**Hand-over after the visit to the garden-machinery dealers**

The dealers want a walk-behind petrol tiller for smallholders and hire fleets. It breaks ground with tine rotors, and on two lugged wheels it pulls light implements. We plan 4,000 a year at a middle price: cost matters, but hire customers punish breakdowns.

**Given parts**
- The 212 cc engine that the dealers service: 4.5 kW at 3,600 rpm, 12 Nm, 20 mm keyed shaft 106 mm above its feet, feet holes 162 x 76 mm.
- Tyres 4.00-8, 410 mm in diameter.
- Tine rotors with a 23 mm hexagon bore and an 8 mm cross pin: 360 mm in diameter, 800 mm over the pair, first tine 80 mm from the machine's centre line.
- Implements with a 30 x 10 mm upright stem, pulling up to 1,000 N.

**Use**
- A slow and a faster forward speed, both within 70 to 130 rpm at the axle at full engine speed, and a reverse. Reverse is used on wheels only.
- EN 709: drive stops when the operator lets go, reverse is no faster than 3.6 km/h, and tines and belts or chains are guarded.
- Hand force to keep it driving: under 100 N.
- Grip height adjustable from 900 to 1,050 mm. At about 1,000 mm the grips must also set 200 mm to either side, so that he can walk off the bed.
- He leans on each grip with 250 N. Helpers lift the front with 400 N.
- Through a 1,000 mm gate with the bars straight; under 90 kg dry; 100 mm clear under the middle on wheels.
- Mud, stones, roots, rain and winter storage. Rotors jam.

**Our shop**
Sheet-metal, tube, welding and press shops, turning, milling, gear cutting, heat treatment and paint. Regional suppliers do iron, steel and aluminium castings, forgings, extrusions, plastic and rubber mouldings, springs and plating.

The designer's answer:

**From 3,600 rpm to a jammed rotor**

The axle needs roughly a fortieth of the engine's speed, so torque governs everything behind the engine. I aim for 80 rpm in low gear, a total reduction of 45. At 12 Nm that puts 540 Nm into the axle. A rotor that catches a root also takes energy from the flywheel until the belts slip; I estimate 770 to 840 Nm and will test that. On wheels the ground sets the limit. With 83 kg of machine, 500 N of operator and a grip coefficient of 1, the tyres slip at 1,314 N x 0.205 m = 269 Nm. Low gear with tines is the worst case only once reverse is locked out with rotors fitted: until then a jam in reverse could bring 840 Nm x 4.98 / 2.89 = 1,450 Nm, more than the axle's end bears.

**Where the weight goes**

An engine on top of the gear case would make a short machine, but its tank would end up near grip height and nothing would balance the handlebars. I put the engine ahead of the axle and lean the gear case back by 30 degrees. The operator then carries an estimated 70 N at the grips. The case is the backbone: engine bed, hitch and handlebar column all bolt to it.

**Getting the torque down to the axle**

A worm would give the reduction in one step, but it wastes a good part of 4.5 kW as heat and still needs a change gear and a reverse in front of it. Spur gears all the way down would need heavy idlers to bridge the 270.5 mm between the last gear shaft and the axle. A roller chain bridges it with two sprockets.

The steps are belts at about 1.7, change gears 18/52 or 23/47, a final pair 15/55 and a chain drive 10/25. That gives 80 and 113 rpm. The ten-tooth sprocket has a pitch radius of 25.7 mm, so the chain pulls 216 Nm / 0.0257 m = 8.4 kN in low gear, and about 13 kN in a jam. Heavy 530 chain breaks at 36 kN. The 25-tooth sprocket fits a leg of 81 mm radius.

**Changing gear with one sliding piece**

Constant-mesh gears with dog clutches shift more sweetly but need more parts. Here the operator declutches and changes nearly at rest, so a double pinion slides on the splined input shaft. Five positions stand 12 mm apart: low, neutral, high, neutral, reverse. Each neutral clears the neighbouring gears by 2 mm. A sprung ball in the fork drops into grooves of a fixed rail.

For reverse the 23-tooth pinion drives a double idler (56 and 23 teeth) that runs free on the sprocket shaft, so it needs no shaft of its own. All gears are module 2 in case-hardened 16MnCr5. The final pinion is the hardest worked: 59 Nm / 0.015 m = 3.9 kN on a face of 20 mm, about 256 MPa at the tooth root with a form factor of 2.6.

**A clutch that lets go by itself**

A friction clutch on the crankshaft would be compact but dearer, and the drive has to cross from engine to gear case anyway. Two cogged V-belts do both jobs. The pulleys are 88 and 144 mm, 232 mm apart, which needs about 833 mm round the outside. The belts measure 857 mm there, so they hang slack until a 44 mm roller presses them inward. Three keepers near their backs make the slack lift them out of the engine pulley.

The hand lever pulls the roller's arm through a spring, which stretches 7.5 mm to 230 N, so a spring force and not a stop sets the tension. The cable's screw adjuster takes up wear. The cable acts 21.5 mm from the lever's pivot and the hand about 80 mm, which gives 62 N. With return spring and friction I expect 75 N. A second spring pulls the arm back. The engine slides in slots of its bed to set the slack.

**Axle, wheels and what covers them**

The axle is 42CrMo4 with 23 mm hexagons at both ends, induction-hardened from end to end. If one rotor takes the whole 840 Nm, a 23 mm round would see 350 MPa in shear; I estimate that the end bears about 1,100 Nm at its pin hole. Three-lip seals under pressed dust cups keep mud out of the case. Wheel hubs slide on the same hexagons, so wheels and rotors swap with one pin a side.

The fenders reach 445 mm from the centre line to cover 800 mm of rotors. They sit on two flat cross bars. Under each bar hangs an apron of folded sheet, 804 mm wide, one in front of the rotors and one behind.

**Handlebars**

A box column of 40 x 60 x 3 mm rises from the lid of the case. Face teeth let the bars swing in steps of 15 degrees and tilt in steps of 7.5; plain friction joints would creep under a leaning operator. The bars are 25 x 2.5 mm tube. In the lowest setting the middle of the grip is 540 mm from the end of the lug, measured level: 250 N x 540 mm / 906 mm³ = 149 MPa, against 235 MPa yield.

**Making 4,000 a year**

- The gear case is sand-cast iron round one core, with 6 mm walls and draft, then bored through so that opposite bearing seats line up. The pulleys are sand-cast and turned.
- Fenders and rim halves are pressed from DC01, since thousands of alike shells pay for tools. That asks for large radii and shallow ribs.
- Bed, guard, aprons, brackets and most of the hitch are cut and folded from sheet, with holes kept off the bends or machined afterwards.
- The toothed handlebar pieces are investment-cast, which gives their teeth without cutting.
- Engine, tyres, belts, chain, bearings, seals, cables and screws are bought, and the seats follow their standard sizes.

**Order of assembly**

Sprockets and chain go into the open case first, then the axle from the side. The three upper shafts are pushed through their gears, then the rail through the fork. Bearings, circlips, seals and caps follow, and the lid closes the case with the column already welded on. Engine bed and hitch bolt on, then clutch, pulleys and belts. Handlebars, wheels, fenders, aprons and belt guard come last.

**Check against the brief**

- Axle speed: met, 80 and 113 rpm against 70 to 130. On wheels that is 6.2 and 8.7 km/h, so walking pace needs part throttle.
- Reverse: 46 rpm, or 3.6 km/h, right on the limit, and a lightly loaded engine runs above 3,600 rpm. The double idler needs a slower ratio, to be worked out and tested. Reverse on wheels only: missed, as nothing in the gearbox locks it out when rotors are fitted. It needs a lock that only a fitted wheel releases; its linkage has to be worked out.
- Drive stops on release: to be tested with worn and wet belts. Hand force: about 75 N by estimate, to be tested.
- Engine and tyres: met, by slots at 162 x 76 mm, a 20 mm pulley bore and 4.00-8 rims. Rotors: the 23 mm hexagon suits, but its play and the pin hole, 85 mm from the centre line, have to be checked on a bought pair. The fenders cover the rotors' full width but end just above the tines' top, which alone would leave these open in front and behind. The aprons hang 385 - 250 = 135 mm below that top. With the rotors standing on the ground, 225 mm stays open under them; whether they reach far enough down for EN 709 is to be tested.
- Belt guarding: missed. The guard covers the top and most of the outer side, but about 25 mm of the engine pulley stands out in front, the roller and the slack belts show below its edge, and the underside is open. It needs closing before approval; how a closed guard clears the slack belts, the roller's swing and the sliding engine has to be worked out.
- Gate: met, 890 of 1,000 mm. Mass: about 83 kg as modelled, 7 kg under the limit; to be weighed with the stand and the other changes. Clearance: met, 122 mm under the leg against 100.
- Grip height: met within 5 mm. The grips reach from about 650 to 1,270 mm, and the lugs' steps of 7.5 degrees give about 900, 975 and 1,045 mm. Steps of 15 degrees would move the grips by about 150 mm and leave no setting between the two ends. The finer teeth are only about 1.3 mm high; whether they cast cleanly and hold is to be tested.
- Grips aside: met in reach only, about 255 mm from the 975 mm setting. Because the swivel leans back, one grip then stands about 180 mm above the other, and one step higher the reach falls to about 200 mm. The column head must sit level, so that the swivel turns about an upright axis, and the column needs a steeper top to carry it; reach and grip heights then have to be worked out anew.
- 250 N a grip: met in the tubes for a single load, 149 of 235 MPa; fatigue at the lugs' welds and the clamped teeth are to be tested.
- 400 N at the front: the 38 mm tube sees 25 MPa; its welded bracket is to be tested.
- 1,000 N from an implement: missed on loose soil, and the hitch's strength is to be tested. The tyres need a grip coefficient of 1,000 / 1,314 = 0.76, more than loose soil usually gives, so removable wheel weights have to be worked out. At ground level it pulls 311 mm below the middle of the hitch's four frame bolts, which stand 70 mm apart: 311 Nm / (2 x 0.07 m) = 2.2 kN a bolt. The jaws and their welds stand higher and see about 393 Nm. The slot for the 30 x 10 stem is 40 x 12 mm: in one of 36 mm the stem's square corners would clear the rounded ends by less than 0.2 mm, and rolled flat, which may be 0.5 mm thicker, would jam.
- Jams, mud and rain: to be tested. A jam in low gear brings the chain to 13 of its 36 kN and the final pinion's root to about 400 MPa. Winter storage: the axle's bare ends can rust into the hubs and need a coating, still to be chosen.
- Price: not costed; to be done before release.

Some weak spots stay open. The engine pulley and roller are smaller than belt makers advise, which costs belt life; hire use may need larger ones. The lives of belts, gears, chain and bearings have to be worked out before release. There is no differential, so the wheels scrub in turns; the force this takes at the grips is to be tested. Without an implement or drag bar in the hitch the machine tips back when let go. That can't stay: the hitch needs a fold-down stand, whose hinge and catch have to be worked out. The model below doesn't have the stand, the reverse lock, the slower reverse, the wheel weights, the axle's coating, the closed belt guard or the level column head yet; all of them must be in it before release.

design.py (build123d, millimetres) builds the pieces and their assembly, and ends with product, the parts list, where each made piece names the folder of its shop programs. Its other words: bodies: what moves as one, the first standing still; joins: how the copies of a body hold; joints: a tree, each at 0 in the pose drawn; stops: copies that meet at the end of a range; loops: pins that close a linkage; couples: gears, screws, belts and cables; followers: pushed along until they touch; rolls: how it runs on the floor; springs: their two ends; cables: drawn only; order: each copy with the way it comes from, and how far; show: about six seconds of the product at work; stands: false if it is held, hung or bolted down; along: threaded on before the wire is fixed; bends: pressed aside as the other moves; in_place: wound, tied or threaded where it sits; yearly: how many are made in a year; spec: the ratings, loads, sizes and flows of such a product; turn: leaves its place by turning. Part 1 of 3:

FILE: design.py
"""Petrol rotary tiller on two lugged wheels: belt clutch, two forward gears and reverse, chain drive to the axle."""
import math

from build123d import *


UP = (Align.CENTER, Align.CENTER, Align.MIN)
CUT, COMMON = Mode.SUBTRACT, Mode.INTERSECT
SIDES = (-1, 1)  # left, right


def polar(r, angle):
    return Vector(r, 0).rotate(Axis.Z, angle)


def tan(angle):
    return math.tan(math.radians(angle))


def bearing_of(a, b):
    """Direction from a to b in a side view, in degrees anticlockwise."""
    return math.degrees(math.atan2(b.Y - a.Y, b.X - a.X))


# Wheels: tyre 4.00-8 on its standard rim seat
TYRE_D, TYRE_W, LUG_H, LUGS = 410, 100, 15, 12
RIM_D, RIM_W, RIM_LIP, RIM_T, RIM_CORNER, RIM_HOLE = 202, 62, 224, 2.5, 20, 64
TRACK, WHEEL_TURNS, RIM_TURN, VALVE_HOLE = 428, (62, 122), 135, 10
VALVE = Rot(0, 0, -22.5) * Pos(RIM_D / 2 - RIM_CORNER, 0, RIM_CORNER) * Rot(0, -50, 0)  # square to the rim's corner
HUB_BOLTS, RIM_BOLTS = 51, 68  # radii
HUB_D, HUB_L, HUB_HEX, HUB_NOSE, HUB_START, FLANGE_T = 34, 162, 28, 16.5, 60, 6
CUP_D, CUP_H, CUP_T, CUP_CORNER = 77, 16, 1.5, 5.5  # between the hub and the ramps of the axle's flats; it keeps soil and weeds off the seal
AXLE_Z, AXLE_END, AXLE_HEX, HEX_START, RUN_OUT, WHEEL_PIN_Y = TYRE_D / 2, 135, 23, 59.6, 5, 85  # the S23 hexagon that tine rotors are sold for

# In the case x runs rearward and z up the chain leg; a shaft's own z runs across the machine.
# Belt 1.7, low 2.89, high 2.04 or reverse 4.98, final 3.67 and chain 2.5 give 80, 113 and 46 rpm at the axle from 3600.
# Reverse is 3.6 km/h, the limit of EN 709. Gears
LEAN, INPUT_ANGLE, MODULE, FACE, FINAL_FACE, SHIFT, BACKLASH = 30, 107, 2, 10, 20, 0.3, 0.1
LOW, HIGH, FINAL, IDLER, CHAIN_TEETH = (18, 52), (23, 47), (15, 55), (56, 23), (10, 25)
POINT_IN, POINT_OVER, TIP_CHAMFER = 0.8, 0.5, 1.2  # the tooth ends that slide into mesh are pointed
SPLINE, THIRD_SPLINE, AXLE_SPLINE, SPLINE_PLAY, SLIDING_PLAY = 20, 24, 28, 0.15, 0.3  # teeth of module 1
PITCH, ROLLER, LINKS, CHAIN_C, SPROCKET_T, SPROCKET_L = 15.875, 10.16, 52, 270.5, 8.7, 24  # chain 530H, with 0.7 of slack
LOW_Y, HIGH_Y, REVERSE_Y, FINAL_Y, SLIDER_Y = 18, -25, -50, 30, -1  # the gears' left faces
STEP, GEAR_L, THRUST_T, END_PLAY = 12, 26.5, 2, 0.1  # each neutral clears the gears by 2
AXLE, THIRD = Vector(0, 0), Vector(0, CHAIN_C)
REVERSE_C, FINAL_C, CHANGE_C = (MODULE * z / 2 for z in (HIGH[0] + IDLER[0], sum(FINAL), sum(LOW)))  # centre distances
INPUT = THIRD + polar(REVERSE_C, INPUT_ANGLE)
COUNTER = THIRD + polar(FINAL_C, INPUT_ANGLE - math.degrees(math.acos((REVERSE_C**2 + FINAL_C**2 - CHANGE_C**2) / (2 * REVERSE_C * FINAL_C))))
RAIL_GAP, RAIL_D, RAIL_STEP_D, FORK_L, FORK_Y, FORK_POST, GROOVE_D, GROOVE_W = 36, 12, 14, 51, 24, 40, 26, 7
DETENT_Y, DETENT_L, DETENT_BORE, BALL_D, BALL_Z, BALL_SEAT, NOTCH, NOTCH_FLAT, NOTCH_RAMP = -14, 17, 6.5, 6.35, 8.05, 10.5, 1.2, 1.1, 1.4  # holds with 50 N
RAIL, SELECTOR_X = INPUT - Vector(RAIL_GAP, 0), 64
FINGER_L = math.hypot(SELECTOR_X - RAIL.X - 1, 2 * STEP)
SHIFT_SWING = math.degrees(math.asin(2 * STEP / FINGER_L))

# Gear case. Filled to the level plug it holds 1.5 litres of oil, in which the chain and four gears dip
WALL, SHOULDER_Y, INSIDE_Y, BOSS_Y, CASE_TOP, CASE_FRONT, CASE_REAR, CASE_FLOOR = 6, 52, 53.5, 74, 388, -80, 108, 201
LEG_R, LEG_Y, LEG_TOP, AXLE_BEARING_Y, AXLE_BOSS_Y, LUG_Y = 81, 22, 250, 24, 54, 50.7
DRAIN, DRAIN_Y, LEVEL, LEAD_IN = polar(62, LEAN - 90), 31, Vector(46, 274), 1.5  # seals go in over chamfers of 30 degrees
BED_LUGS, HITCH_LUGS = ([Vector(x, z) for z in (134, 204)] for x in (-80, 80))
PLATE_BOSSES, PIVOT_BOSS = [Vector(22, 370), Vector(62, 370)], Vector(-58, 249)
LID_L, LID_W, LID_T, LID_X, GASKET_T, FILLER = 222, 128, 10, 14, 0.5, (62, 38)
LID_BOLTS = [(LID_X + x, y) for x in (-99, 99) for y in (-50, 50)]
LID_TOP = CASE_TOP + GASKET_T + LID_T
# Bearing: bore, outside, width. Its DIN 472 circlip: thickness, groove diameter, groove width.
B6201, B6203, B6205, TIGHT = (12, 32, 10), (17, 40, 12), (25, 52, 15), 0.02
CLIP_40, CLIP_52 = (1.75, 42.5, 1.85), (2, 55, 2.15)
CASE = Location((0, 0, AXLE_Z), (0, LEAN, 0))


def side_view(p):
    """A point of the case as x and height."""
    return p.rotate(Axis.Z, -LEAN) + Vector(0, AXLE_Z)


# Engine, bed and front
BED_TOP, BED_W, BED_T, BED_FRONT, BED_REAR = 450, 110, 4, -215, 38
FRAME_Y = BED_W / 2 - BED_T  # bed and hitch go over the case's lugs with 0.3 of play a side
CRANK, FLANGE_Y, FEET_X, FEET_Y, FOOT_T, ENGINE_SLOT = Vector(-76, BED_TOP + 106), -75, (-66, 96), 38, 11, (25, 9)
ENGINE_FLANGE = 92  # bolt circle of a 212 cc engine: feet 162 x 76, shaft 20 with a 5 mm key
NOSE_X, NOSE_W, NOSE_H, PLATE_T, COLLAR_D, COLLAR_WALL, COLLAR_L = -250, 64, 54, 6, 48.3, 5, 16
FRONT_TUBE_Z, FRONT_TUBE_D, FRONT_TUBE_WALL, FRONT_TUBE_L, FRONT_HOLES = 418, 38, 3, 166, (34, 56, 78)
BUMPER_D, BUMPER_WALL, BUMPER_Z, BUMPER_END, BUMPER_FLAT, BUMPER_HOLES = 19, 1.5, 432, -108, 68, (14, 54)
BUMPER_R, BUMPER_RUN, BUMPER_RISE, BUMPER_LEG = 38, 94, 55, 46
BUMPER_BOLTS = [Vector(BUMPER_END - x, BUMPER_Z) for x in BUMPER_HOLES]
ENGINE_BOLTS = [(CRANK.X + x, side * FEET_Y) for x in FEET_X for side in SIDES]
BUMPER_Y = (BED_W + BUMPER_D) / 2

# Belt clutch: ISO 4183 grooves for section B
BELT_W, BELT_H, GROOVE_ANGLE, GROOVE_DEPTH, GROOVE_PITCH, PULLEY_W, PULLEY_HUB, PULLEY_Y = 17, 11, 34, 14, 19, 44, 9, -78
DRIVE_D, DRIVEN_D, DRIVE_BORE, DRIVEN_BORE, PULLEY_HUB_D, KEY, KEY_L, KEY_DEPTH, SHAFT_END = 88, 144, 20, 14, 34, 5, 25, 2.3, -128
PULLEY_L, END_WASHER, SEAT_CONE = PULLEY_HUB + PULLEY_W, 4, 2.6  # the driven pulley sits on the cone that leads the seal on
GROOVES = [PULLEY_HUB + (PULLEY_W + s * GROOVE_PITCH) / 2 for s in SIDES]
PIVOT, JOCKEY, JOCKEY_D, ARM_T, ARM_Y, SLEEVE_D, SLEEVE_L = side_view(PIVOT_BOSS), Vector(8, 495), 44, 6, -77, 16, 29.7
CLUTCH_EYE, SPRING_EYE, SPRING_L, CLUTCH_SWING = polar(44, 123), Vector(26, 0), 46, 16  # eyes from the pivot
# The cable pulls the arm through a spring, which the closed lever stretches by 7.5 to 230 N
CLUTCH_SPRING_L, ADJUSTER_AT, PULL_EYE_Z, PULL_ROD_L = 46, (-96, -72), 313.5, 73.5
GUARD_CORNER, GUARD_TILT, GUARD_Y, GUARD_T, GUARD_L, GUARD_W, BRACKET_T = Vector(-78, 618), 5, -149, 2, 320, 65, 3
GUARD_SCREWS, GUARD_SCREW_Y, WELD_NUT_HOLE, FINGER_X = (16, 282), -98, 8, 340
# Keepers stand 3 to 4 off the belts, so that the slack lifts them out of the engine's grooves; on the guard
DRIVE_KEEPERS, DRIVEN_KEEPER = [Vector(44, -9.5), Vector(22.5, -111.5)], Vector(273, -153.5)

# Fenders and hitch
FENDER_T, FENDER_IN, FENDER_OUT, FENDER_FRONT, FENDER_REAR, FENDER_LIP = 1.2, 66, 445, -248, 284, 11
FRONT_Z, REAR_Z, RIBS, RIB_ENDS, RIB_R, RIB_H = 411, 398, (135, 200, 265, 330), (-172, 218), 16, 4
FENDER_LINE = [(-280, FRONT_Z), (-108, FRONT_Z), (10, 445), (175, REAR_Z), (320, REAR_Z)]
SUPPORT_W, SUPPORT_T = 35, 10
APRON_T, APRON_LOW, APRON_W = 1.5, 250, 804
SUPPORTS = [(-152, FRONT_Z - FENDER_T, (84, 168)), (234, REAR_Z - FENDER_T, (92, 297))]  # x, top, bolts
FENDER_BOLTS = [(x, y, z) for x, z, ys in SUPPORTS for y in ys]
HITCH_X, HITCH_Z, HITCH_BOX, HITCH_L, HITCH_PIN, JAW_T, JAW_GAP, JAW_L, JAW_W, HITCH_PLAY = 286, 393, 50, 109, 23, 5, 52, 58, 60, 7

# Column and handlebar
COLUMN_W, COLUMN_D, COLUMN_LEAN, COLUMN_TOP, HEAD_X, HEAD_D, HEAD_T, HEAD_BOSS = 60, 40, 35, 553, 91, 80, 10, 9
FACE_TEETH, HEAD_TOOTH, LUG_TEETH, LUG_TOOTH, SWIVEL_T, BARREL_D, BARREL, BARREL_END = 24, 4, 48, 1.5, 12, 34, (46, 23), 41
T_NUT_D, T_NUT_H, T_ROD_Z, T_ROD_D, T_ROD_L = 36, 48, 38, 10, 104  # the rod is short enough to pass the lugs
EYE_D, EYE_Y, EYE_OUT, LUG_L, LUG_END, LUG_SEAT, LUG_LIFT = 52, 52, 70, 135, 34, 42, 2.6
LOWEST_TILT, REST_AT, REST_D = -30, 48, 12  # the left lug then lies on a pin of the swivel
BAR_D, BAR_WALL, BAR_R, BAR_RISE, SPLAY, BAR_Y, BAR_START, KNEE_X = 25, 2.5, 60, 40.5, 23, 38, 48, 470  # the grips stand at 975, and one step away at 900 and 1045
GRIP_DROP, GRIP_SPLAY, GRIP_RUN, GRIP_L, GRIP_D, CROSS_X, CROSS_D, RINGS = 33, 4, 255, 114, 34, 436, 22, (165, 392)
LOCK_D, LOCK_L, LOCK_TURN, LEVER_D, LEVER_R, KNOB_L, KNOB_D = 32, 42, 216, 14, 28, 66, 28
GRIP_BORE, KNOB_BORE = BAR_D - 1, LEVER_D - 0.8  # the rubber is stretched on
LOCK_PATH = [(0, 0, 0), (0, 0, 44), (160, 0, 44)]
BUSH_D, BUSH_L, FINGER_T, SHIFT_AIM, SHIFT_BEND, SHIFT_L, SOCKET_AT, SOCKET_L, SOCKET_SEAT = 30, 26, 10, -28, 75, 344, 80, 48, 23
SELECTOR_L, LEVER_HUB_L, SOCKET_D, ELBOW_Z = 52, 24, 22, 84
ELBOW_PATH = [Vector(0, 0, SELECTOR_L + 0.5), Vector(0, 0, ELBOW_Z), Vector(0, 0, ELBOW_Z) + Vector(0, 0, SOCKET_AT + 24).rotate(Axis.Y, SHIFT_BEND)]
HOLDER_AT, HOLDER_L, CABLE_Z, SWITCH_AT, CLAMP_Z, LEVER_AT, LEVER_L, LEVER_OPEN, THROTTLE_AT = 46, 32, 20, (33, 2), -19, 97, 115, 44, 82


def rod(d, z0, z1, mode=Mode.ADD):
    with Locations((0, 0, z0)):
        Cylinder(d / 2, z1 - z0, align=UP, mode=mode)


def bore(d, z0=-200, z1=200):
    rod(d, z0, z1, CUT)


def turned(outline, mode=Mode.ADD):
    """Revolves an outline of (radius, z) about z."""
    with BuildSketch(Plane.XZ) as section:
        Polygon(*outline, align=None)
    revolve(section.sketch, Axis.Z, mode=mode)


def stepped(rows, hole=0, edge=0.8):
    """Outline of a round piece with chamfered ends, from rows of (diameter, from z, to z)."""
    points = [(d / 2, z) for d, *ends in rows for z in ends]
    (r0, z0), (r1, z1) = points[0], points[-1]
    return [(hole / 2, z0), (r0 - edge, z0), (r0, z0 + edge), *points[1:-1], (r1, z1 - edge), (r1 - edge, z1), (hole / 2, z1)]


def groove(d, z0, z1):
    turned([(d / 2, z0), (d, z0), (d, z1), (d / 2, z1)], CUT)


def prism(sketch, z0, z1, mode=Mode.ADD):
    extrude(sketch.moved(Pos(0, 0, z0)), z1 - z0, dir=(0, 0, 1), mode=mode)


def hexagon(flats, turn=0):
    with BuildSketch() as outline:
        RegularPolygon(flats / 2, 6, major_radius=False, rotation=turn)
    return outline.sketch


def rounded(*corners):
    """A face from corners (x, y) or (x, y, radius)."""
    with BuildSketch() as face:
        Polygon(*[tuple(c)[:2] for c in corners], align=None)
        for x, y, r in [c for c in corners if len(tuple(c)) == 3 and tuple(c)[2]]:
            fillet(face.vertices().sort_by_distance((x, y, 0))[0], r)
    return face.sketch


def pipe(path, d, wall=0):
    """Sweeps a rod or tube along a path."""
    with BuildSketch(Plane(path @ 0, z_dir=path % 0)) as section:
        Circle(d / 2)
        if wall:
            Circle(d / 2 - wall, mode=CUT)
    sweep(section.sketch, path)


def bent(points, radius):
    with BuildLine() as path:
        FilletPolyline(*points, radius=radius)
    return path.wire()


def flange(a, b, t, height):
    """Folds a flange up from the edge a-b of a sheet that lies on z = 0, to the edge's left. Inside radius t."""
    along = Vector(b) - Vector(a)
    with BuildSketch(Plane(Vector(b), along.rotate(Axis.Z, -90), -along)) as section:
        with Locations((0, 2 * t)):
            Circle(2 * t)
            Circle(t, mode=CUT)
            Rectangle(2 * t, 2 * t, align=(Align.MIN, Align.MAX), mode=COMMON)
        with Locations((t, 2 * t)):
            Rectangle(t, height - 2 * t, align=Align.MIN)
    extrude(section.sketch, along.length, dir=-along)


def channel(width, depth, t):
    """Section of a folded channel that opens toward -y, with its back on y = 0."""
    with BuildSketch() as section:
        with Locations((0, -depth)):
            RectangleRounded(width, 2 * depth, 2 * t)
            RectangleRounded(width - 2 * t, 2 * (depth - t), t, mode=CUT)
        Rectangle(width, depth, align=(Align.CENTER, Align.MAX), mode=COMMON)
    return section.sketch


def across(sketch, half, mode=Mode.ADD, taper=0):
    """Extrudes a side view to both sides."""
    extrude(Plane.XZ * sketch, half, both=True, taper=taper, mode=mode)


def slab(sketch, y0, y1, mode=Mode.ADD):
    """Extrudes a side view from y0 to y1."""
    extrude(Plane.XZ.offset(-y0) * sketch, y1 - y0, dir=(0, 1, 0), mode=mode)


def at(p, y=0, side=1):
    """The place at point p of a side view whose z points to that side."""
    return Location((p.X, y, p.Y), (-90 * side, 0, 0))


def teeth(count, module=MODULE, turn=0, shift=0, angle=20, play=0):
    """Involute outline. With play it is the hole that takes a spline."""
    r, involute = module * count / 2, lambda a: math.tan(a) - a
    base, tip, root = r * math.cos(math.radians(angle)), r + module * (1 + shift) + play / 2, r - module * (1.25 - shift)
    width = module * (math.pi / 2 + 2 * shift * tan(angle)) - BACKLASH + play
    foot = max(base, root)

    def flank(radius, k, side):
        half = width / (2 * r) + involute(math.radians(angle)) - involute(math.acos(min(base / radius, 1)))
        return polar(radius, turn + 360 * k / count + side * math.degrees(half))

    with BuildSketch() as outline:
        with BuildLine():
            for k in range(count):
                for side in SIDES:
                    ThreePointArc(*[flank(radius, k, side) for radius in (foot, (foot + tip) / 2, tip)])
                Line(flank(tip, k, -1), flank(tip, k, 1))
                Polyline(*[flank(radius, *tooth) for radius, tooth in ((foot, (k, 1)), *[(root, (k, 1)), (root, (k + 1, -1))] * (root < base - 0.1), (foot, (k + 1, -1)))])
        make_face()
    return outline.sketch


def spline(count=SPLINE, play=0):
    return teeth(count, 1, angle=25, play=play)


def spline_hole(count=SPLINE, play=SPLINE_PLAY, stock=0):
    with BuildSketch() as hole:
        add(spline(count, play))
        Circle((count - 2 - stock) / 2)
    return hole.sketch


def meshing(a, b, count_a, count_b, turn=0):
    """How the gear at b stands to mesh with the one at a."""
    way = -bearing_of(a, b)
    return way + 180 - (180 - (way - turn) * count_a) / count_b


def shift_of(count):
    """Pinions are cut full, and wheels short by as much."""
    return SHIFT if count < 30 else -SHIFT


def tip_d(count):
    return MODULE * (count + 2 + 2 * shift_of(count))


def pointing(count):
    """The cones that point a rim's teeth, one in each gap: the radius that they stand on, and their own."""
    r = tip_d(count) / 2 - POINT_IN
    return r, r * math.sin(math.pi / count) + POINT_OVER


def point_teeth(count, turn, z, side):
    """Points the tooth ends in the face at z, which looks to that side."""
    (r, cone), tip = pointing(count), tip_d(count) / 2
    turned([(tip - TIP_CHAMFER, z), (tip + 1, z), (tip + 1, z - side * (TIP_CHAMFER + 1))], CUT)
    with Locations((0, 0, z - side * (cone - 0.5) / 2)), PolarLocations(r, count, turn + 180 / count):
        Cone(cone + 0.5, 0, cone + 0.5, rotation=(90 + 90 * side, 0, 0), mode=CUT)


def face_teeth(d, depth, turn=0, count=FACE_TEETH):
    """Cuts radial teeth about z = 0 into a face that stands 0.4 x depth above."""
    def gap(r):
        half, high = 1.05 * r * tan(180 / count), depth * r / d
        return Wire.make_polygon([(r, 0, -high), (r, half, 1.1 * high), (r, half, depth), (r, -half, depth), (r, -half, 1.1 * high)])

    with PolarLocations(0, count, turn):
        add(Solid.make_loft([gap(7), gap(d / 2 + 1)], True), mode=CUT)


# ---------------------------------------------------------------- gearbox

SEATS = [(p, B6203[1], SHOULDER_Y + B6203[2] + END_PLAY, CLIP_40) for p in (INPUT, COUNTER, THIRD)] + [(AXLE, B6205[1] - TIGHT, AXLE_BEARING_Y + B6205[2] + END_PLAY, CLIP_52)]
JOURNAL, AXLE_JOURNAL, JOURNAL_END = B6203[0] + 0.01, B6205[0] + 0.01, SHOULDER_Y + B6203[2]  # journals m5
IDLER_BUSH, IDLER_L, IDLER_SMALL, SLIDER_L = (25, 22, 15), -SPROCKET_L / 2 - REVERSE_Y - 0.4, HIGH_Y - REVERSE_Y, LOW_Y + FACE - SLIDER_Y
INPUT_SHAFT = [(DRIVEN_BORE - 0.02, SHAFT_END, PULLEY_Y - SEAT_CONE), (JOURNAL, PULLEY_Y, -SHOULDER_Y), (SPLINE + 2, -SHOULDER_Y, SHOULDER_Y), (JOURNAL, SHOULDER_Y, JOURNAL_END)]
COUNTERSHAFT = [(JOURNAL, -JOURNAL_END, HIGH_Y), (SPLINE + 2, HIGH_Y, LOW_Y), (17, LOW_Y, LOW_Y + FACE), (24, LOW_Y + FACE, FINAL_Y),
                (tip_d(FINAL[0]), FINAL_Y, FINAL_Y + FINAL_FACE), (24, FINAL_Y + FINAL_FACE, SHOULDER_Y), (JOURNAL, SHOULDER_Y, JOURNAL_END)]
SPROCKET_SHAFT = [(JOURNAL, -JOURNAL_END, REVERSE_Y), (IDLER_BUSH[1] - 0.05, REVERSE_Y, -SPROCKET_L / 2), (THIRD_SPLINE + 2, -SPROCKET_L / 2, FINAL_Y + FINAL_FACE), (JOURNAL, FINAL_Y + FINAL_FACE, JOURNAL_END)]
AXLE_SHAFT = [(24.8, -AXLE_END, -HEX_START), (AXLE_JOURNAL, -HEX_START, -SPROCKET_L / 2), (AXLE_SPLINE + 2, -SPROCKET_L / 2, SPROCKET_L / 2), (AXLE_JOURNAL, SPROCKET_L / 2, HEX_START), (24.8, HEX_START, AXLE_END)]
SLIDING_GEAR = [(tip_d(HIGH[0]), 0, FACE), (32, FACE, SLIDER_L - FACE), (tip_d(LOW[0]), SLIDER_L - FACE, SLIDER_L)]
FORK_GROOVE = (GROOVE_D, (SLIDER_L - GROOVE_W) / 2, (SLIDER_L + GROOVE_W) / 2)  # its plain flanks keep the fork off the teeth
IDLER_GEAR = [(tip_d(IDLER[0]), 0, FACE + 1), (36, FACE + 1, IDLER_SMALL), (tip_d(IDLER[1]), IDLER_SMALL, IDLER_SMALL + FACE), (32, IDLER_SMALL + FACE, IDLER_L)]
LOW_GEAR = [(34, 0, GEAR_L - FACE), (tip_d(LOW[1]), GEAR_L - FACE, GEAR_L)]
HIGH_GEAR = [(tip_d(HIGH[1]), 0, FACE), (34, FACE, GEAR_L)]
FINAL_GEAR = [(31, SPROCKET_L / 2, FINAL_Y), (tip_d(FINAL[1]), FINAL_Y, FINAL_Y + FINAL_FACE)]

# The rows that have teeth: their number, how they stand, and the sides on which they are pointed
HIGH_TURN = meshing(INPUT, COUNTER, *HIGH)
SLIDING_RIMS = {0: (HIGH[0], 0, SIDES), 2: (LOW[0], 0, [1])}
IDLER_RIMS = {0: (IDLER[0], meshing(INPUT, THIRD, HIGH[0], IDLER[0]), [1]), 2: (IDLER[1], meshing(COUNTER, THIRD, HIGH[1], IDLER[1], HIGH_TURN), [])}
LOW_RIMS = {1: (LOW[1], meshing(INPUT, COUNTER, *LOW), [-1])}
HIGH_RIMS = {0: (HIGH[1], HIGH_TURN, SIDES)}
FINAL_RIMS = {1: (FINAL[1], meshing(COUNTER, THIRD, *FINAL), [])}
KEY_Y = PULLEY_Y - 5 - KEY_L / 2
NOTCHES = [FORK_Y + DETENT_Y - k * STEP for k in range(5)]  # low, neutral, high, neutral, reverse
FORK_END, E_CLIP = FORK_Y + FORK_L / 2, (9, 18.5, 1.1)  # the fork stops on the rail's shoulder and on its DIN 6799 clip: groove, outside, thickness

RAIL_ROD = [(RAIL_D + TIGHT, -BOSS_Y, FORK_END), (RAIL_STEP_D + TIGHT, FORK_END, BOSS_Y), (18, BOSS_Y, BOSS_Y + 3)]  # oil-tight in the case, and set by its head
CLIP_GROOVE = (E_CLIP[0], -FORK_END - E_CLIP[2] - 0.05, -FORK_END)
RAIL_SCREW = Plane((RAIL.X, BOSS_Y - 7, RAIL.Y), z_dir=(-1, 0, 0)).location
RAIL_NOTCHES = [(RAIL_ROD[0][0] - 2 * depth, y + dy) for y in NOTCHES[::-1] for depth, dy in ((0, -NOTCH_FLAT - NOTCH_RAMP), (NOTCH, -NOTCH_FLAT), (NOTCH, NOTCH_FLAT), (0, NOTCH_FLAT + NOTCH_RAMP))]
COUNTER_SPACER, AXLE_SPACER = (23, 17.5, SHOULDER_Y + HIGH_Y), (32, 25.5, AXLE_BEARING_Y - SPROCKET_L / 2)


def leg_outline(r):
    with BuildSketch() as outline:
        SlotCenterPoint((0, LEG_TOP / 2), (0, 0), 2 * r)
    return outline.sketch


def case_walls(inset, top):
    """Gear chamber and chain leg, drafted from the parting on y = 0."""
    with BuildSketch() as chamber:
        add(rounded((CASE_FRONT + inset, top), (CASE_FRONT + inset, CASE_FLOOR + inset, 60 - inset), (36 - inset / 2, CASE_FLOOR + inset, 60 - inset),
                    (CASE_REAR - inset, 305 + inset / 3, 60 - inset), (CASE_REAR - inset, top)))
    with BuildPart() as leg:
        across(leg_outline(LEG_R - inset), LEG_Y - inset, taper=1.5)
        fillet([e for e in leg.edges() if abs(abs(e.center().Y) - LEG_Y + inset) < 0.01], 10 - inset)
    with BuildPart() as walls:
        across(chamber.sketch, INSIDE_Y + WALL - inset, taper=1.5)
        fillet([e for e in walls.edges() if abs(abs(e.center().Y) - INSIDE_Y - WALL + inset) < 0.01 and e.center().Z < top - 5], 7 - inset * 0.7)
        add(leg.part)
    return walls.part


BOSSES = [*[(p, 52, BOSS_Y, SIDES) for p in (INPUT, COUNTER, THIRD)], (RAIL, 28, BOSS_Y, SIDES), (AXLE, 68, AXLE_BOSS_Y, SIDES), (DRAIN, 24, DRAIN_Y, [1]), (LEVEL, 24, BOSS_Y, [1]),
          *[(p, 25, LUG_Y, SIDES) for p in BED_LUGS + HITCH_LUGS], *[(p, 22, BOSS_Y, SIDES) for p in (*PLATE_BOSSES, PIVOT_BOSS)]]  # place, diameter, face, sides


def case_casting(stock=0):
    """The outside of the case, with stock on the faces that are machined."""
    with BuildPart() as casting:
        add(case_walls(0, CASE_TOP - 5))
        across(leg_outline(LEG_R + 2), 3, taper=5)  # bead along the parting
        with BuildSketch(Plane.YZ.offset(LID_X - LID_L / 2)):  # flange for the lid
            Polygon((0, CASE_TOP - 11.5), *[(side * LID_W / 2, z) for side, z in ((1, CASE_TOP - 10), (1, CASE_TOP + stock))], (0, CASE_TOP + 1.5 * stock),
                    *[(side * LID_W / 2, z) for side, z in ((-1, CASE_TOP + stock), (-1, CASE_TOP - 10))], align=None)
        extrude(amount=LID_L)
        with BuildSketch(Plane.XY.offset(CASE_TOP - 12)):
            for x in SIDES:
                Polygon(*[(LID_X + x * (LID_L / 2 + dx), y) for dx, y in ((0, 0), (-2, LID_W / 2), (1, LID_W / 2), (1, -LID_W / 2), (-2, -LID_W / 2))], align=None)
        extrude(amount=20, mode=CUT)
        for p, d, face, sides in BOSSES:
            for side in SIDES:
                high = face + stock if side in sides else 12
                with Locations(at(p, 0, side)):
                    Cone(d / 2 + face * tan(1.5), d / 2 + (face - high) * tan(1.5), high, align=UP)
    return casting.part


def make_gear_case():
    with BuildPart() as case:
        add(case_casting())
        add(case_walls(WALL, CASE_TOP + 30), mode=CUT)
        for p, d, seat_end, (_, groove_d, groove_w) in SEATS:
            for side in SIDES:
                with Locations(at(p, 0, side)):
                    bore(d, 0)
                    bore(groove_d, seat_end, seat_end + groove_w)
                with Locations(at(p, side * (AXLE_BOSS_Y if p == AXLE else BOSS_Y), -side)):
                    Cone(d / 2 + LEAD_IN * tan(30), d / 2 - tan(30), LEAD_IN + 1, align=UP, mode=CUT)
        with Locations(at(RAIL)):
            bore(RAIL_D)
            bore(RAIL_STEP_D, 0)
        with Locations(RAIL_SCREW):
            bore(6, 0, 15)
        with Locations(*[at(p, 0, side) for p in BED_LUGS + HITCH_LUGS for side in SIDES]):
            bore(10, LUG_Y - 24, LUG_Y)
            bore(8.5, LUG_Y - 28, LUG_Y)
        with Locations(*[at(p, 0, -1) for p in (*PLATE_BOSSES, PIVOT_BOSS)]):
            bore(8, BOSS_Y - 15)
            bore(6.8, BOSS_Y - 17)
        with Locations(at(DRAIN), at(LEVEL)):
            bore(12, 0)
        with Locations(*LID_BOLTS):
            bore(8, CASE_TOP - 13, CASE_TOP)
    return case.part


def key_outline():
    with BuildSketch() as outline:
        SlotOverall(KEY_L, KEY)
    return outline.sketch


def key_seat(shaft_d):
    """Floor of a DIN 6885 keyway, on a shaft's +x side."""
    return Plane((shaft_d / 2 - 3, 0, KEY_Y), (0, 0, 1), (1, 0, 0))


def cut_teeth(outline, z0, z1):
    """Leaves only the outline standing between z0 and z1."""
    with BuildSketch() as gaps:
        Circle(80)
        add(outline, mode=CUT)
    prism(gaps.sketch, z0, z1, CUT)


def make_input_shaft():
    with BuildPart() as shaft:
        turned(stepped(INPUT_SHAFT))
        cut_teeth(spline(), -SHOULDER_Y, SHOULDER_Y)
        extrude(key_seat(DRIVEN_BORE) * key_outline(), KEY, mode=CUT)
        bore(6, SHAFT_END, SHAFT_END + 14)
        bore(5, SHAFT_END, SHAFT_END + 17)
    return shaft.part


def make_countershaft():
    with BuildPart() as shaft:
        turned(stepped(COUNTERSHAFT))
        cut_teeth(spline(), HIGH_Y, LOW_Y)
        cut_teeth(teeth(FINAL[0], shift=SHIFT), FINAL_Y, FINAL_Y + FINAL_FACE)
    return shaft.part


def make_sprocket_shaft():
    with BuildPart() as shaft:
        turned(stepped(SPROCKET_SHAFT))
        cut_teeth(spline(THIRD_SPLINE), *SPROCKET_SHAFT[2][1:])
    return shaft.part


AXLE_TURN = -WHEEL_TURNS[0] - LEAN
AXLE_HOLES = [(side * WHEEL_PIN_Y, WHEEL_TURNS[0] - turn) for side, turn in zip(SIDES, WHEEL_TURNS)]  # place, direction


def make_axle():
    with BuildPart() as flat:  # it runs out in a ramp, for the seal's lips
        across(rounded((AXLE_HEX / 2, HEX_START - RUN_OUT, RUN_OUT), (20, HEX_START - RUN_OUT), (20, AXLE_END), (AXLE_HEX / 2, AXLE_END)), 6)
    with BuildPart() as axle:
        turned(stepped(AXLE_SHAFT))
        cut_teeth(spline(AXLE_SPLINE), *AXLE_SHAFT[2][1:])
        with PolarLocations(0, 6):
            add([flat.part, flat.part.mirror(Plane.XY)], mode=CUT)
        with Locations(*[Plane((0, 0, z), z_dir=polar(1, turn)) for z, turn in AXLE_HOLES]):
            bore(8.5)
    return axle.part


def gear(rows, rims, hole):
    with BuildPart() as wheel:
        for k, (d, z0, z1) in enumerate(rows):
            prism(teeth(rims[k][0], turn=rims[k][1], shift=shift_of(rims[k][0])), z0, z1) if k in rims else rod(d, z0, z1)
        prism(hole, -100, 100, CUT)
        for k, (count, turn, sides) in rims.items():
            for side in sides:
                point_teeth(count, turn, rows[k][1 + (side > 0)], side)
    return wheel.part


def make_sliding_gear():
    with BuildPart() as slider:
        add(gear(SLIDING_GEAR, SLIDING_RIMS, spline_hole(play=SLIDING_PLAY)))
        groove(*FORK_GROOVE)
    return slider.part


def make_low_gear():
    return gear(LOW_GEAR, LOW_RIMS, spline_hole())


def make_high_gear():
    return gear(HIGH_GEAR, HIGH_RIMS, spline_hole())


def make_final_gear():
    return gear(FINAL_GEAR, FINAL_RIMS, spline_hole(THIRD_SPLINE))


OIL_HOLE = Plane((IDLER_GEAR[1][0] / 2, 0, IDLER_L / 2), z_dir=(1, 0, 0)).location  # between the two bushes


def make_reverse_idler():
    with BuildSketch() as hole:
        Circle((IDLER_BUSH[0] - TIGHT) / 2)
    with BuildPart() as idler:
        add(gear(IDLER_GEAR, IDLER_RIMS, hole.sketch))
        with Locations(OIL_HOLE):
            bore(3, -10, 0)
    return idler.part


CHAIN_R = [PITCH / 2 / math.sin(math.pi / n) for n in CHAIN_TEETH]
CHAIN_SLOPE = math.degrees(math.asin((CHAIN_R[0] - CHAIN_R[1]) / CHAIN_C))
CHAIN_RUN = CHAIN_C * math.cos(math.radians(CHAIN_SLOPE)) / PITCH  # in pitches
SPROCKET_TURNS = (180 - CHAIN_SLOPE, 180 - CHAIN_SLOPE + CHAIN_RUN * 360 / CHAIN_TEETH[1] - AXLE_TURN)
SPROCKETS = [[(hub, -SPROCKET_L / 2, -SPROCKET_T / 2), (round(2 * r + 7), -SPROCKET_T / 2, SPROCKET_T / 2), (hub, SPROCKET_T / 2, SPROCKET_L / 2)] for hub, r in zip((32, 44), CHAIN_R)]


def sprocket_gap(k):
    """The roller's seat and the flanks of two teeth."""
    seat, flank = ROLLER / 2 + 0.09, 15 + 165 / CHAIN_TEETH[k]
    apex = Vector(CHAIN_R[k] - seat / math.sin(math.radians(flank)), 0)
    reach = seat / tan(flank) + 8
    return rounded(apex + polar(reach, -flank), apex + polar(reach, flank), (apex.X, 0, seat))


def sprocket(k, spline_teeth):
    with BuildPart() as wheel:
        for row in SPROCKETS[k]:
            rod(*row)
        with BuildSketch() as gaps:
            with PolarLocations(0, CHAIN_TEETH[k], SPROCKET_TURNS[k] % 360):
                add(sprocket_gap(k))
        extrude(amount=SPROCKET_T / 2, both=True, mode=CUT)
        prism(spline_hole(spline_teeth), -100, 100, CUT)
    return wheel.part


def make_drive_sprocket():
    return sprocket(0, THIRD_SPLINE)


def make_axle_sprocket():
    return sprocket(1, AXLE_SPLINE)


def sleeve(d, hole, length):
    with BuildPart() as ring:
        rod(d, 0, length)
        bore(hole, 0, length)
    return ring.part


def make_counter_spacer():
    return sleeve(*COUNTER_SPACER)


def make_thrust_washer():
    return sleeve(30, 17.4, THRUST_T)


def make_axle_spacer():
    return sleeve(*AXLE_SPACER)


def make_shift_rail():
    with BuildPart() as rail:
        outline = stepped(RAIL_ROD)
        turned([*outline[:3], *[(d / 2, y) for d, y in RAIL_NOTCHES], *outline[3:]])
        groove(*CLIP_GROOVE)
    return rail.part


def fork_casting():
    with BuildPart() as boss:
        turned(stepped([(18, -FORK_L / 2, FORK_L / 2)], edge=1))
    with BuildPart() as fork:
        with Locations(at(AXLE)):
            add(boss.part)
        with Locations((0, DETENT_Y), (0, -DETENT_Y)):  # the finger works between these posts
            Box(16, 13.8, FORK_POST, align=UP)
        with BuildSketch(Plane.XZ.offset(FORK_Y - SLIDER_Y - SLIDER_L / 2)):
            Polygon((0, -18), (RAIL_GAP + 6, -18), (RAIL_GAP + 6, 18), (0, 18), (-7, 8), (-7, -8), align=None)
            SlotCenterPoint((RAIL_GAP + 10, 0), (RAIL_GAP, 0), GROOVE_D + 0.8, mode=CUT)
        extrude(amount=GROOVE_W / 2 - 0.25, both=True)
    return fork.part


def make_shift_fork():
    with BuildPart() as fork:
        add(fork_casting())
        with Locations(at(AXLE)):
            bore(RAIL_D + 0.1)
        with Locations((0, DETENT_Y)):
            bore(DETENT_BORE, 0)
            bore(6.8, FORK_POST - 18)
            bore(8, FORK_POST - 15)
    return fork.part


def make_detent_spring():
    return sleeve(6, 4, DETENT_L)


def make_shift_finger():
    with BuildPart() as finger:
        with BuildSketch():
            Circle(14)
            with Locations((-FINGER_L, 0)):
                Circle(6.7)
            Polygon((0, -11), (0, 11), (-FINGER_L, 4), (-FINGER_L, -4), align=None)
            Circle(LEVER_D / 2 + 0.2, mode=CUT)
        extrude(amount=FINGER_T)
    return finger.part


LEVER_HUB, SOCKET = Pos(0, 0, FINGER_T + BUSH_L + 0.8), Pos(0, 0, ELBOW_Z) * Rot(0, SHIFT_BEND, 0) * Pos(0, 0, SOCKET_AT)  # on the selector shaft
HUB_PIN, SOCKET_PIN = at(Vector(0, 7)), Pos(0, 0, 11) * Rot(0, 90, 0)
SELECTOR_PINS = [LEVER_HUB * HUB_PIN, SOCKET * SOCKET_PIN]


def make_selector_shaft():
    with BuildPart() as shaft:
        turned([(0, 0), (LEVER_D / 2, 0), (LEVER_D / 2, SELECTOR_L - LEAD_IN), (LEVER_D / 2 - LEAD_IN * tan(30), SELECTOR_L), (0, SELECTOR_L)])
        with Locations(SELECTOR_PINS[0]):
            bore(5)
    return shaft.part


def make_lever_elbow():
    with BuildPart() as elbow:
        pipe(bent(ELBOW_PATH, LEVER_R), LEVER_D)
        with Locations(SELECTOR_PINS[1]):
            bore(5, -10, 10)
    return elbow.part


def pinned_sleeve(length, pin):
    with BuildPart() as socket:
        add(sleeve(SOCKET_D, LEVER_D + 0.2, length))
        with Locations(pin):
            bore(5)
    return socket.part


def make_lever_hub():
    return pinned_sleeve(LEVER_HUB_L, HUB_PIN)


def make_lever_socket():
    return pinned_sleeve(SOCKET_L, SOCKET_PIN)


SHIFT_ROD_L = SHIFT_L - SOCKET_AT - SOCKET_L + SOCKET_SEAT


def make_shift_lever():
    with BuildPart() as lever:
        rod(LEVER_D, 0, SHIFT_ROD_L)
    return lever.part


def make_selector_bush():
    with BuildPart() as bush:
        turned(stepped([(BUSH_D, 0, BUSH_L)], LEVER_D + 0.1, 0.5))
        bore(24, BUSH_L - 7)  # seal 14 x 24 x 7
    return bush.part


LID_PLAN, GASKET_WINDOW = (LID_X, LID_L - 2, LID_W, 6), ((CASE_FRONT + CASE_REAR) / 2, CASE_REAR - CASE_FRONT - 2 * WALL, 2 * INSIDE_Y, 3)  # x, length, width, corner


def lid_outline():
    with BuildSketch() as outline:
        with Locations((LID_PLAN[0], 0)):
            RectangleRounded(*LID_PLAN[1:])
        with Locations(*LID_BOLTS):
            Circle(4.5, mode=CUT)
    return outline.sketch


def make_gasket():  # hard fibre, which doesn't creep under the column's load
    with BuildPart() as gasket:
        with BuildSketch():
            add(lid_outline())
            with Locations((GASKET_WINDOW[0], 0)):
                RectangleRounded(*GASKET_WINDOW[1:], mode=CUT)
        extrude(amount=GASKET_T)
    return gasket.part


def make_lid():
    with BuildPart() as lid:
        with BuildSketch():
            add(lid_outline())
            SlotCenterPoint(Vector(ADJUSTER_AT) + (4, 4), ADJUSTER_AT, 18)  # ear for the clutch cable's adjuster
            with Locations(ADJUSTER_AT):
                Circle(4, mode=CUT)
        extrude(amount=LID_T)
        with Locations((SELECTOR_X, 0)):
            bore(BUSH_D + 0.4)
        with Locations(FILLER):
            bore(12)
    return lid.part


# ---------------------------------------------------------------- belt clutch

def pulley_outline(d, hole, hub=PULLEY_HUB_D):
    """Half section before the grooves; the large pulley is dished."""
    dish = [(d / 2 - 19, PULLEY_L), (d / 2 - 22, PULLEY_HUB + 9), (hub / 2 + 3, PULLEY_HUB + 9), (hub / 2, PULLEY_L)] * (d > 100)
    return [(hole / 2, 0), (hub / 2, 0), (hub / 2, PULLEY_HUB), (d / 2, PULLEY_HUB), (d / 2, PULLEY_L), *dish, (hole / 2, PULLEY_L)]


def pulley(d, hole):
    with BuildPart() as wheel:
        turned(pulley_outline(d, hole))
        for z in GROOVES:
            turned([(d / 2 - depth, z + side * (BELT_W / 2 - depth * tan(GROOVE_ANGLE / 2))) for depth, side in ((-1, -1), (GROOVE_DEPTH, -1), (GROOVE_DEPTH, 1), (-1, 1))], CUT)
        Box(hole / 2 + KEY_DEPTH, KEY, PULLEY_L, align=(Align.MIN, Align.CENTER, Align.MIN), mode=CUT)
    return wheel.part


def make_drive_pulley():
    return pulley(DRIVE_D, DRIVE_BORE)


def make_driven_pulley():
    with BuildPart() as wheel:
        add(pulley(DRIVEN_D, DRIVEN_BORE))
        Cone(JOURNAL / 2, INPUT_SHAFT[0][0] / 2, SEAT_CONE, align=UP, mode=CUT)
    return wheel.part


def make_drive_pulley_washer():
    return sleeve(30, 8.5, END_WASHER)


def make_driven_pulley_washer():
    return sleeve(25, 6.5, END_WASHER)

def belt_path():
    """The belt's back: round both pulleys, with the slack that the jockey roller takes up as it rises."""
    wheels = [(CRANK, DRIVE_D / 2), (PIVOT + (JOCKEY - PIVOT).rotate(Axis.Z, 0.5 - CLUTCH_SWING), -JOCKEY_D / 2), (side_view(INPUT), DRIVEN_D / 2)]
    runs = []
    for (a, ra), (b, rb) in zip(wheels, wheels[1:] + wheels[:1]):
        way = bearing_of(a, b) + math.degrees(math.asin((ra - rb) / (b - a).length)) - 90
        runs.append((a + polar(ra, way) - CRANK, b + polar(rb, way) - CRANK))
    with BuildLine() as path:
        for (a, b), (c, _) in zip(runs, runs[1:] + runs[:1]):
            Line(a, b)
            TangentArc(b, c, tangent=b - a)
    return path.wire(), runs[0]


def make_belt():
    path, (start, end) = belt_path()
    low = BELT_W / 2 - BELT_H * tan(GROOVE_ANGLE / 2)
    with BuildPart() as belt:
        with BuildSketch(Plane(start, (end - start).rotate(Axis.Z, 90), end - start)):
            Polygon((0, -BELT_W / 2), (BELT_H, -low), (BELT_H, low), (0, BELT_W / 2), align=None)
        sweep(path=path)
    return belt.part


def make_tensioner_arm():
    with BuildPart() as arm:
        with BuildSketch() as outline:
            Circle(15)
            for eye, width in ((JOCKEY - PIVOT, 24), (SPRING_EYE, 14)):
                SlotCenterPoint(eye / 2, eye, width)
            SlotCenterPoint(CLUTCH_EYE - polar(6, 68), CLUTCH_EYE, 9)  # ear for the clutch spring's hook
            for eye, d in (((0, 0), SLEEVE_D + 0.4), (JOCKEY - PIVOT, 12.4), (CLUTCH_EYE, 5), (SPRING_EYE, 5)):
                with Locations(eye):
                    Circle(d / 2, mode=CUT)
        extrude(amount=ARM_T)
    return arm.part


def make_tensioner_sleeve():
    return sleeve(SLEEVE_D, 10, SLEEVE_L)


JOCKEY_BORE = 28
JOCKEY_PIN = [(12, -ARM_T, 0), (16, 0, 4), (12, 4, 4 + PULLEY_W), (11.5, 4 + PULLEY_W, 5.1 + PULLEY_W), (12, 5.1 + PULLEY_W, 8 + PULLEY_W)]


def make_jockey_pin():
    with BuildPart() as pin:
        turned(stepped(JOCKEY_PIN, edge=0.5))
    return pin.part


def make_jockey_roller():
    with BuildPart() as roller:
        turned(stepped([(JOCKEY_D, 0, PULLEY_W)], JOCKEY_BORE))
        bore(B6201[1] - TIGHT, 0, B6201[2])
        bore(B6201[1] - TIGHT, PULLEY_W - B6201[2])
    return roller.part


def make_return_spring():
    return sleeve(10, 7.2, SPRING_L)


def make_clutch_spring():
    return sleeve(18, 12, CLUTCH_SPRING_L)


def on_guard(p):
    """A point of the side view, measured along and up from the guard's top edge."""
    return (p - GUARD_CORNER).rotate(Axis.Z, GUARD_TILT)


def make_belt_guard():
    edge = 2 * GUARD_T
    with BuildPart() as guard:  # y runs down from the top
        with BuildSketch():
            add(rounded((0, edge), (GUARD_L, edge), (281, 165, 35), (120, 100, 330), (-21, 102, 20)))
            SlotCenterPoint((74, 69), (77, 57), 8, mode=CUT)
        extrude(amount=GUARD_T)
        flange((0, edge), (GUARD_L, edge), GUARD_T, GUARD_W)
        with Locations(*[at(Vector(x, GUARD_SCREW_Y - GUARD_Y)) for x in GUARD_SCREWS]):
            bore(7)
        with BuildSketch(Plane.XZ):  # the front screw slides with the engine
            with Locations((GUARD_SCREWS[0], GUARD_SCREW_Y - GUARD_Y)):
                SlotOverall(ENGINE_SLOT[0] - 2, 7)
        extrude(amount=-GUARD_T, mode=CUT)
    return guard.part


def guard_seat(x, face_y):
    """A tab for the weld nut of one of the guard's screws."""
    edge = -GUARD_T - 2 * BRACKET_T
    flange((x + 14, edge), (x - 14, edge), BRACKET_T, face_y - GUARD_SCREW_Y + 11)
    with Locations(at(Vector(x, face_y - GUARD_SCREW_Y))):
        bore(WELD_NUT_HOLE, -10, 0)
    return [(x + 14, edge), (x - 14, edge)]


BRACKET_BOLTS = [CRANK + polar(ENGINE_FLANGE / 2, 45 * side) for side in SIDES]


def make_guard_bracket():
    with BuildPart() as bracket:
        top = guard_seat(GUARD_SCREWS[0], FLANGE_Y)
        prism(rounded(*top, (top[1][0], -22, 5), (28, -40, 10), (28, -84, 10), (12, -104, 6), (12, -122, 8), (34, -122, 8), (56, -100, 10), (56, 0, 6), (34, 0, 6), (34, -14, 1.5), (top[0][0], -14, 1.5)), 0, BRACKET_T)
        for places, d in ((map(on_guard, BRACKET_BOLTS), 9), (DRIVE_KEEPERS, WELD_NUT_HOLE)):
            with Locations(*places):
                bore(d)
    return bracket.part


SPRING_ANCHOR = PIVOT + SPRING_EYE + Vector(0, SPRING_L + 15)


def make_back_plate():
    rear, eye, foot = FINGER_X - 2 * BRACKET_T, on_guard(SPRING_ANCHOR), DRIVEN_KEEPER
    with BuildPart() as plate:
        top = guard_seat(GUARD_SCREWS[1], -BOSS_Y)
        prism(rounded(*top, (eye.X - 7, -70, 15), (eye.X - 7, eye.Y - 6, 3), (eye.X + 16, eye.Y - 6, 10), (eye.X + 40, -118, 10), (foot.X - 13, -118, 10), (foot.X - 11, foot.Y - 11, 10), (foot.X + 11, foot.Y - 11, 10),
                      (foot.X + 20, -118, 10), (rear + 4, -118, 10), (rear + 4, -80, 5), (rear, -33), (rear, -20)), 0, BRACKET_T)
        flange((rear, -33), (rear, -20), BRACKET_T, 72)  # a finger behind the belts
        for p, d in ((on_guard(side_view(INPUT)), 30), (eye, 4), (foot, WELD_NUT_HOLE), *[(on_guard(side_view(p)), 9) for p in PLATE_BOSSES]):
            with Locations(p):
                bore(d)
    return plate.part


# ---------------------------------------------------------------- frame

def make_engine_bed():
    low = SUPPORTS[0][1]
    with BuildPart() as bed:
        extrude(Plane((BED_FRONT, 0, BED_TOP), (0, 1, 0), (1, 0, 0)) * channel(BED_W, 120, BED_T), BED_REAR + 20 - BED_FRONT)
        across(rounded((BED_FRONT, BED_TOP), (BED_FRONT, low, 10), (-60, low, 30), (0, 334, 14), (BED_REAR + 16, 416, 14), (BED_REAR, 438), (BED_REAR, BED_TOP)), BED_W, COMMON)
        with BuildSketch(Plane.XY.offset(BED_TOP)):  # the engine slides to set the belts
            with Locations(*ENGINE_BOLTS):
                SlotOverall(*ENGINE_SLOT)
        extrude(amount=-BED_T, mode=CUT)
        for places, d in ((BUMPER_BOLTS, 9), (map(side_view, BED_LUGS), 11)):
            with Locations(*map(at, places)):
                bore(d)
    return bed.part


def make_nose():
    with BuildPart() as nose:  # reaches back to the front support
        extrude(Plane.YZ * channel(NOSE_W, NOSE_H, BED_T), SUPPORTS[0][0] - SUPPORT_W / 2 - NOSE_X - PLATE_T)
    return nose.part


def make_nose_plate():
    w = NOSE_W / 2
    with BuildPart() as plate:
        prism(rounded((-w, -NOSE_H, 2), (w, -NOSE_H, 2), (w, 0, 2 * BED_T), (-w, 0, 2 * BED_T)), 0, PLATE_T)
    return plate.part


def make_collar():
    return sleeve(COLLAR_D, COLLAR_D - 2 * COLLAR_WALL, COLLAR_L)


def make_front_tube():
    with BuildPart() as tube:
        add(sleeve(FRONT_TUBE_D, FRONT_TUBE_D - 2 * FRONT_TUBE_WALL, FRONT_TUBE_L))
        with Locations(*[Plane((0, 0, FRONT_TUBE_L - z), z_dir=(1, 0, 0)) for z in FRONT_HOLES]):
            bore(10.5)
    return tube.part


def make_bumper():
    rise, flat, ramp = Vector(-1, 0, 0).rotate(Axis.Y, BUMPER_RISE), math.pi * (BUMPER_D - BUMPER_WALL) / 2 + BUMPER_WALL, 1.2 * BUMPER_D
    with BuildPart() as bumper:
        with BuildLine() as path:
            run = Line((-BUMPER_FLAT - ramp, BUMPER_Y), (-BUMPER_RUN, BUMPER_Y))
            knee = TangentArc(run @ 1, run @ 1 + (rise - Vector(1, 0)) * BUMPER_R * tan(BUMPER_RISE / 2), tangent=(-1, 0))
            leg = Line(knee @ 1, knee @ 1 + rise * BUMPER_LEG)
            TangentArc(leg @ 1, leg @ 1 + (rise - Vector(0, 1)) * BUMPER_Y, tangent=rise)
        pipe(path.wire(), BUMPER_D, BUMPER_WALL)
        for inset, mode in ((0, Mode.ADD), (BUMPER_WALL - 0.1, CUT)):  # the tube runs out into its flattened end
            with BuildSketch(Plane.YZ.offset(-BUMPER_FLAT)):
                with Locations((BED_W / 2 + BUMPER_WALL, 0)):
                    RectangleRounded(2 * (BUMPER_WALL - inset), flat - 2 * inset, 0.05)
            with BuildSketch(Plane.YZ.offset(-BUMPER_FLAT - ramp)):
                with Locations((BUMPER_Y, 0)):
                    RectangleRounded(*[BUMPER_D - 2 * inset + 0.06] * 2, BUMPER_D / 2 - inset)
            loft(ruled=True, mode=mode)
        with Locations((0, BED_W / 2)):
            Box(BUMPER_FLAT, 2 * BUMPER_WALL, flat, align=(Align.MAX, Align.MIN, Align.CENTER))
        with Locations((-BUMPER_RUN, BUMPER_Y)):  # drain hole
            bore(4, -BUMPER_D, 0)
        mirror(about=Plane.XZ)
        with Locations(*[at(Vector(-x, 0)) for x in BUMPER_HOLES]):
            bore(9)
    return bumper.part


def support_length(bolts):
    return 2 * (bolts[-1] + 18)


def support(bolts):
    with BuildPart() as bar:
        Box(SUPPORT_W, support_length(bolts), SUPPORT_T, align=(Align.CENTER, Align.CENTER, Align.MAX))
        with Locations(*[(0, side * y) for y in bolts for side in SIDES]):
            bore(9)
    return bar.part


def make_front_support():
    return support(SUPPORTS[0][2])


def make_rear_support():
    return support(SUPPORTS[1][2])


def apron(bar_, x, gaps):
    """A sheet that lies under a fender support and is folded down at x. Its gaps are open at the top: middle, width, floor."""
    middle, top, bolts_ = bar_
    z, out = top - SUPPORT_T, math.copysign(1, x)
    edge, inner = middle - out * (SUPPORT_W / 2 - 1), x - out * APRON_T
    with BuildPart() as sheet:
        across(rounded((edge, z), (x, z, 2 * APRON_T), (x, APRON_LOW), (inner, APRON_LOW), (inner, z - APRON_T, APRON_T), (edge, z - APRON_T)), APRON_W / 2)
        fillet(sheet.edges().filter_by(Axis.X).sort_by(Axis.Z)[:2], 30)
        for y, width, low in gaps:
            with Locations((x, y, low)):
                Box(400, width, 200, align=UP, mode=CUT)
        with Locations(*[(middle, side * y) for y in bolts_ for side in SIDES]):
            bore(9, z - 5, z + 5)
    return sheet.part


def make_front_apron():  # clears the nose and the fenders' slanted corners
    return apron(SUPPORTS[0], -228, [(0, 76, 386), (-402, 114, 386), (402, 114, 386)])


def make_rear_apron():  # clears the hitch
    return apron(SUPPORTS[1], 258, [(0, 128, 325)])


def fender_line(drop):
    """The fender's wave, so far under its top face."""
    with BuildLine() as line:
        FilletPolyline(*FENDER_LINE, radius=260)
    wire = line.wire()
    return Wire([Edge.make_three_point_arc(*p) if e.geom_type == GeomType.CIRCLE else Edge.make_line(p[0], p[2])
                 for e in wire.edges() for p in [[e @ t + (e % t).rotate(Axis.Z, -90 * math.copysign(1, (e % t).X)) * drop for t in (0, 0.5, 1)]]])


def under_fender(drop):
    line = fender_line(drop)
    a, b = line.vertices().sort_by(Axis.X)[0], line.vertices().sort_by(Axis.X)[-1]
    return Face(Wire([*line.edges(), *Wire.make_polygon([a, (a.X, 350), (b.X, 350), b], close=False).edges()]))


def fender_form(inset):
    """All that lies under the left fender's top face, or under its underside."""
    with BuildPart() as form:
        with BuildSketch(Plane.XY.offset(340)):
            add(rounded((FENDER_FRONT, 0), (FENDER_FRONT, -335, 70), (-165, -FENDER_OUT, 35), (FENDER_REAR - 12, -FENDER_OUT, 75), (FENDER_REAR + 8, 0)))
            if inset:
                offset(amount=-inset)
        extrude(amount=120)
        across(under_fender(inset), 500, COMMON)
        top = [f for f in form.faces() if f.normal_at().Z > 0.5]
        walls = [f for f in form.faces() if abs(f.normal_at().Z) < 0.01 and f.center().Y < -40]
        fillet([e for f in top for e in f.edges() if any(e in w.edges() for w in walls)], 6 - inset)
        line = Plane.XZ * fender_line(RIB_R - RIB_H)
        ends = sorted(min((k / 200 for k in range(201)), key=lambda t: abs((line @ t).X - x)) for x in RIB_ENDS)
        path = line.trim(*ends)
        with BuildPart(mode=Mode.PRIVATE) as rib:
            pipe(path, 2 * (RIB_R - inset))
            with Locations(*[Plane(path @ t, z_dir=path % t * (2 * t - 1)) for t in (0, 1)]):
                Sphere(RIB_R - inset, 0, 90, align=UP)
        with Locations(*[(0, -y) for y in RIBS]):
            add(rib.part)
    return form.part
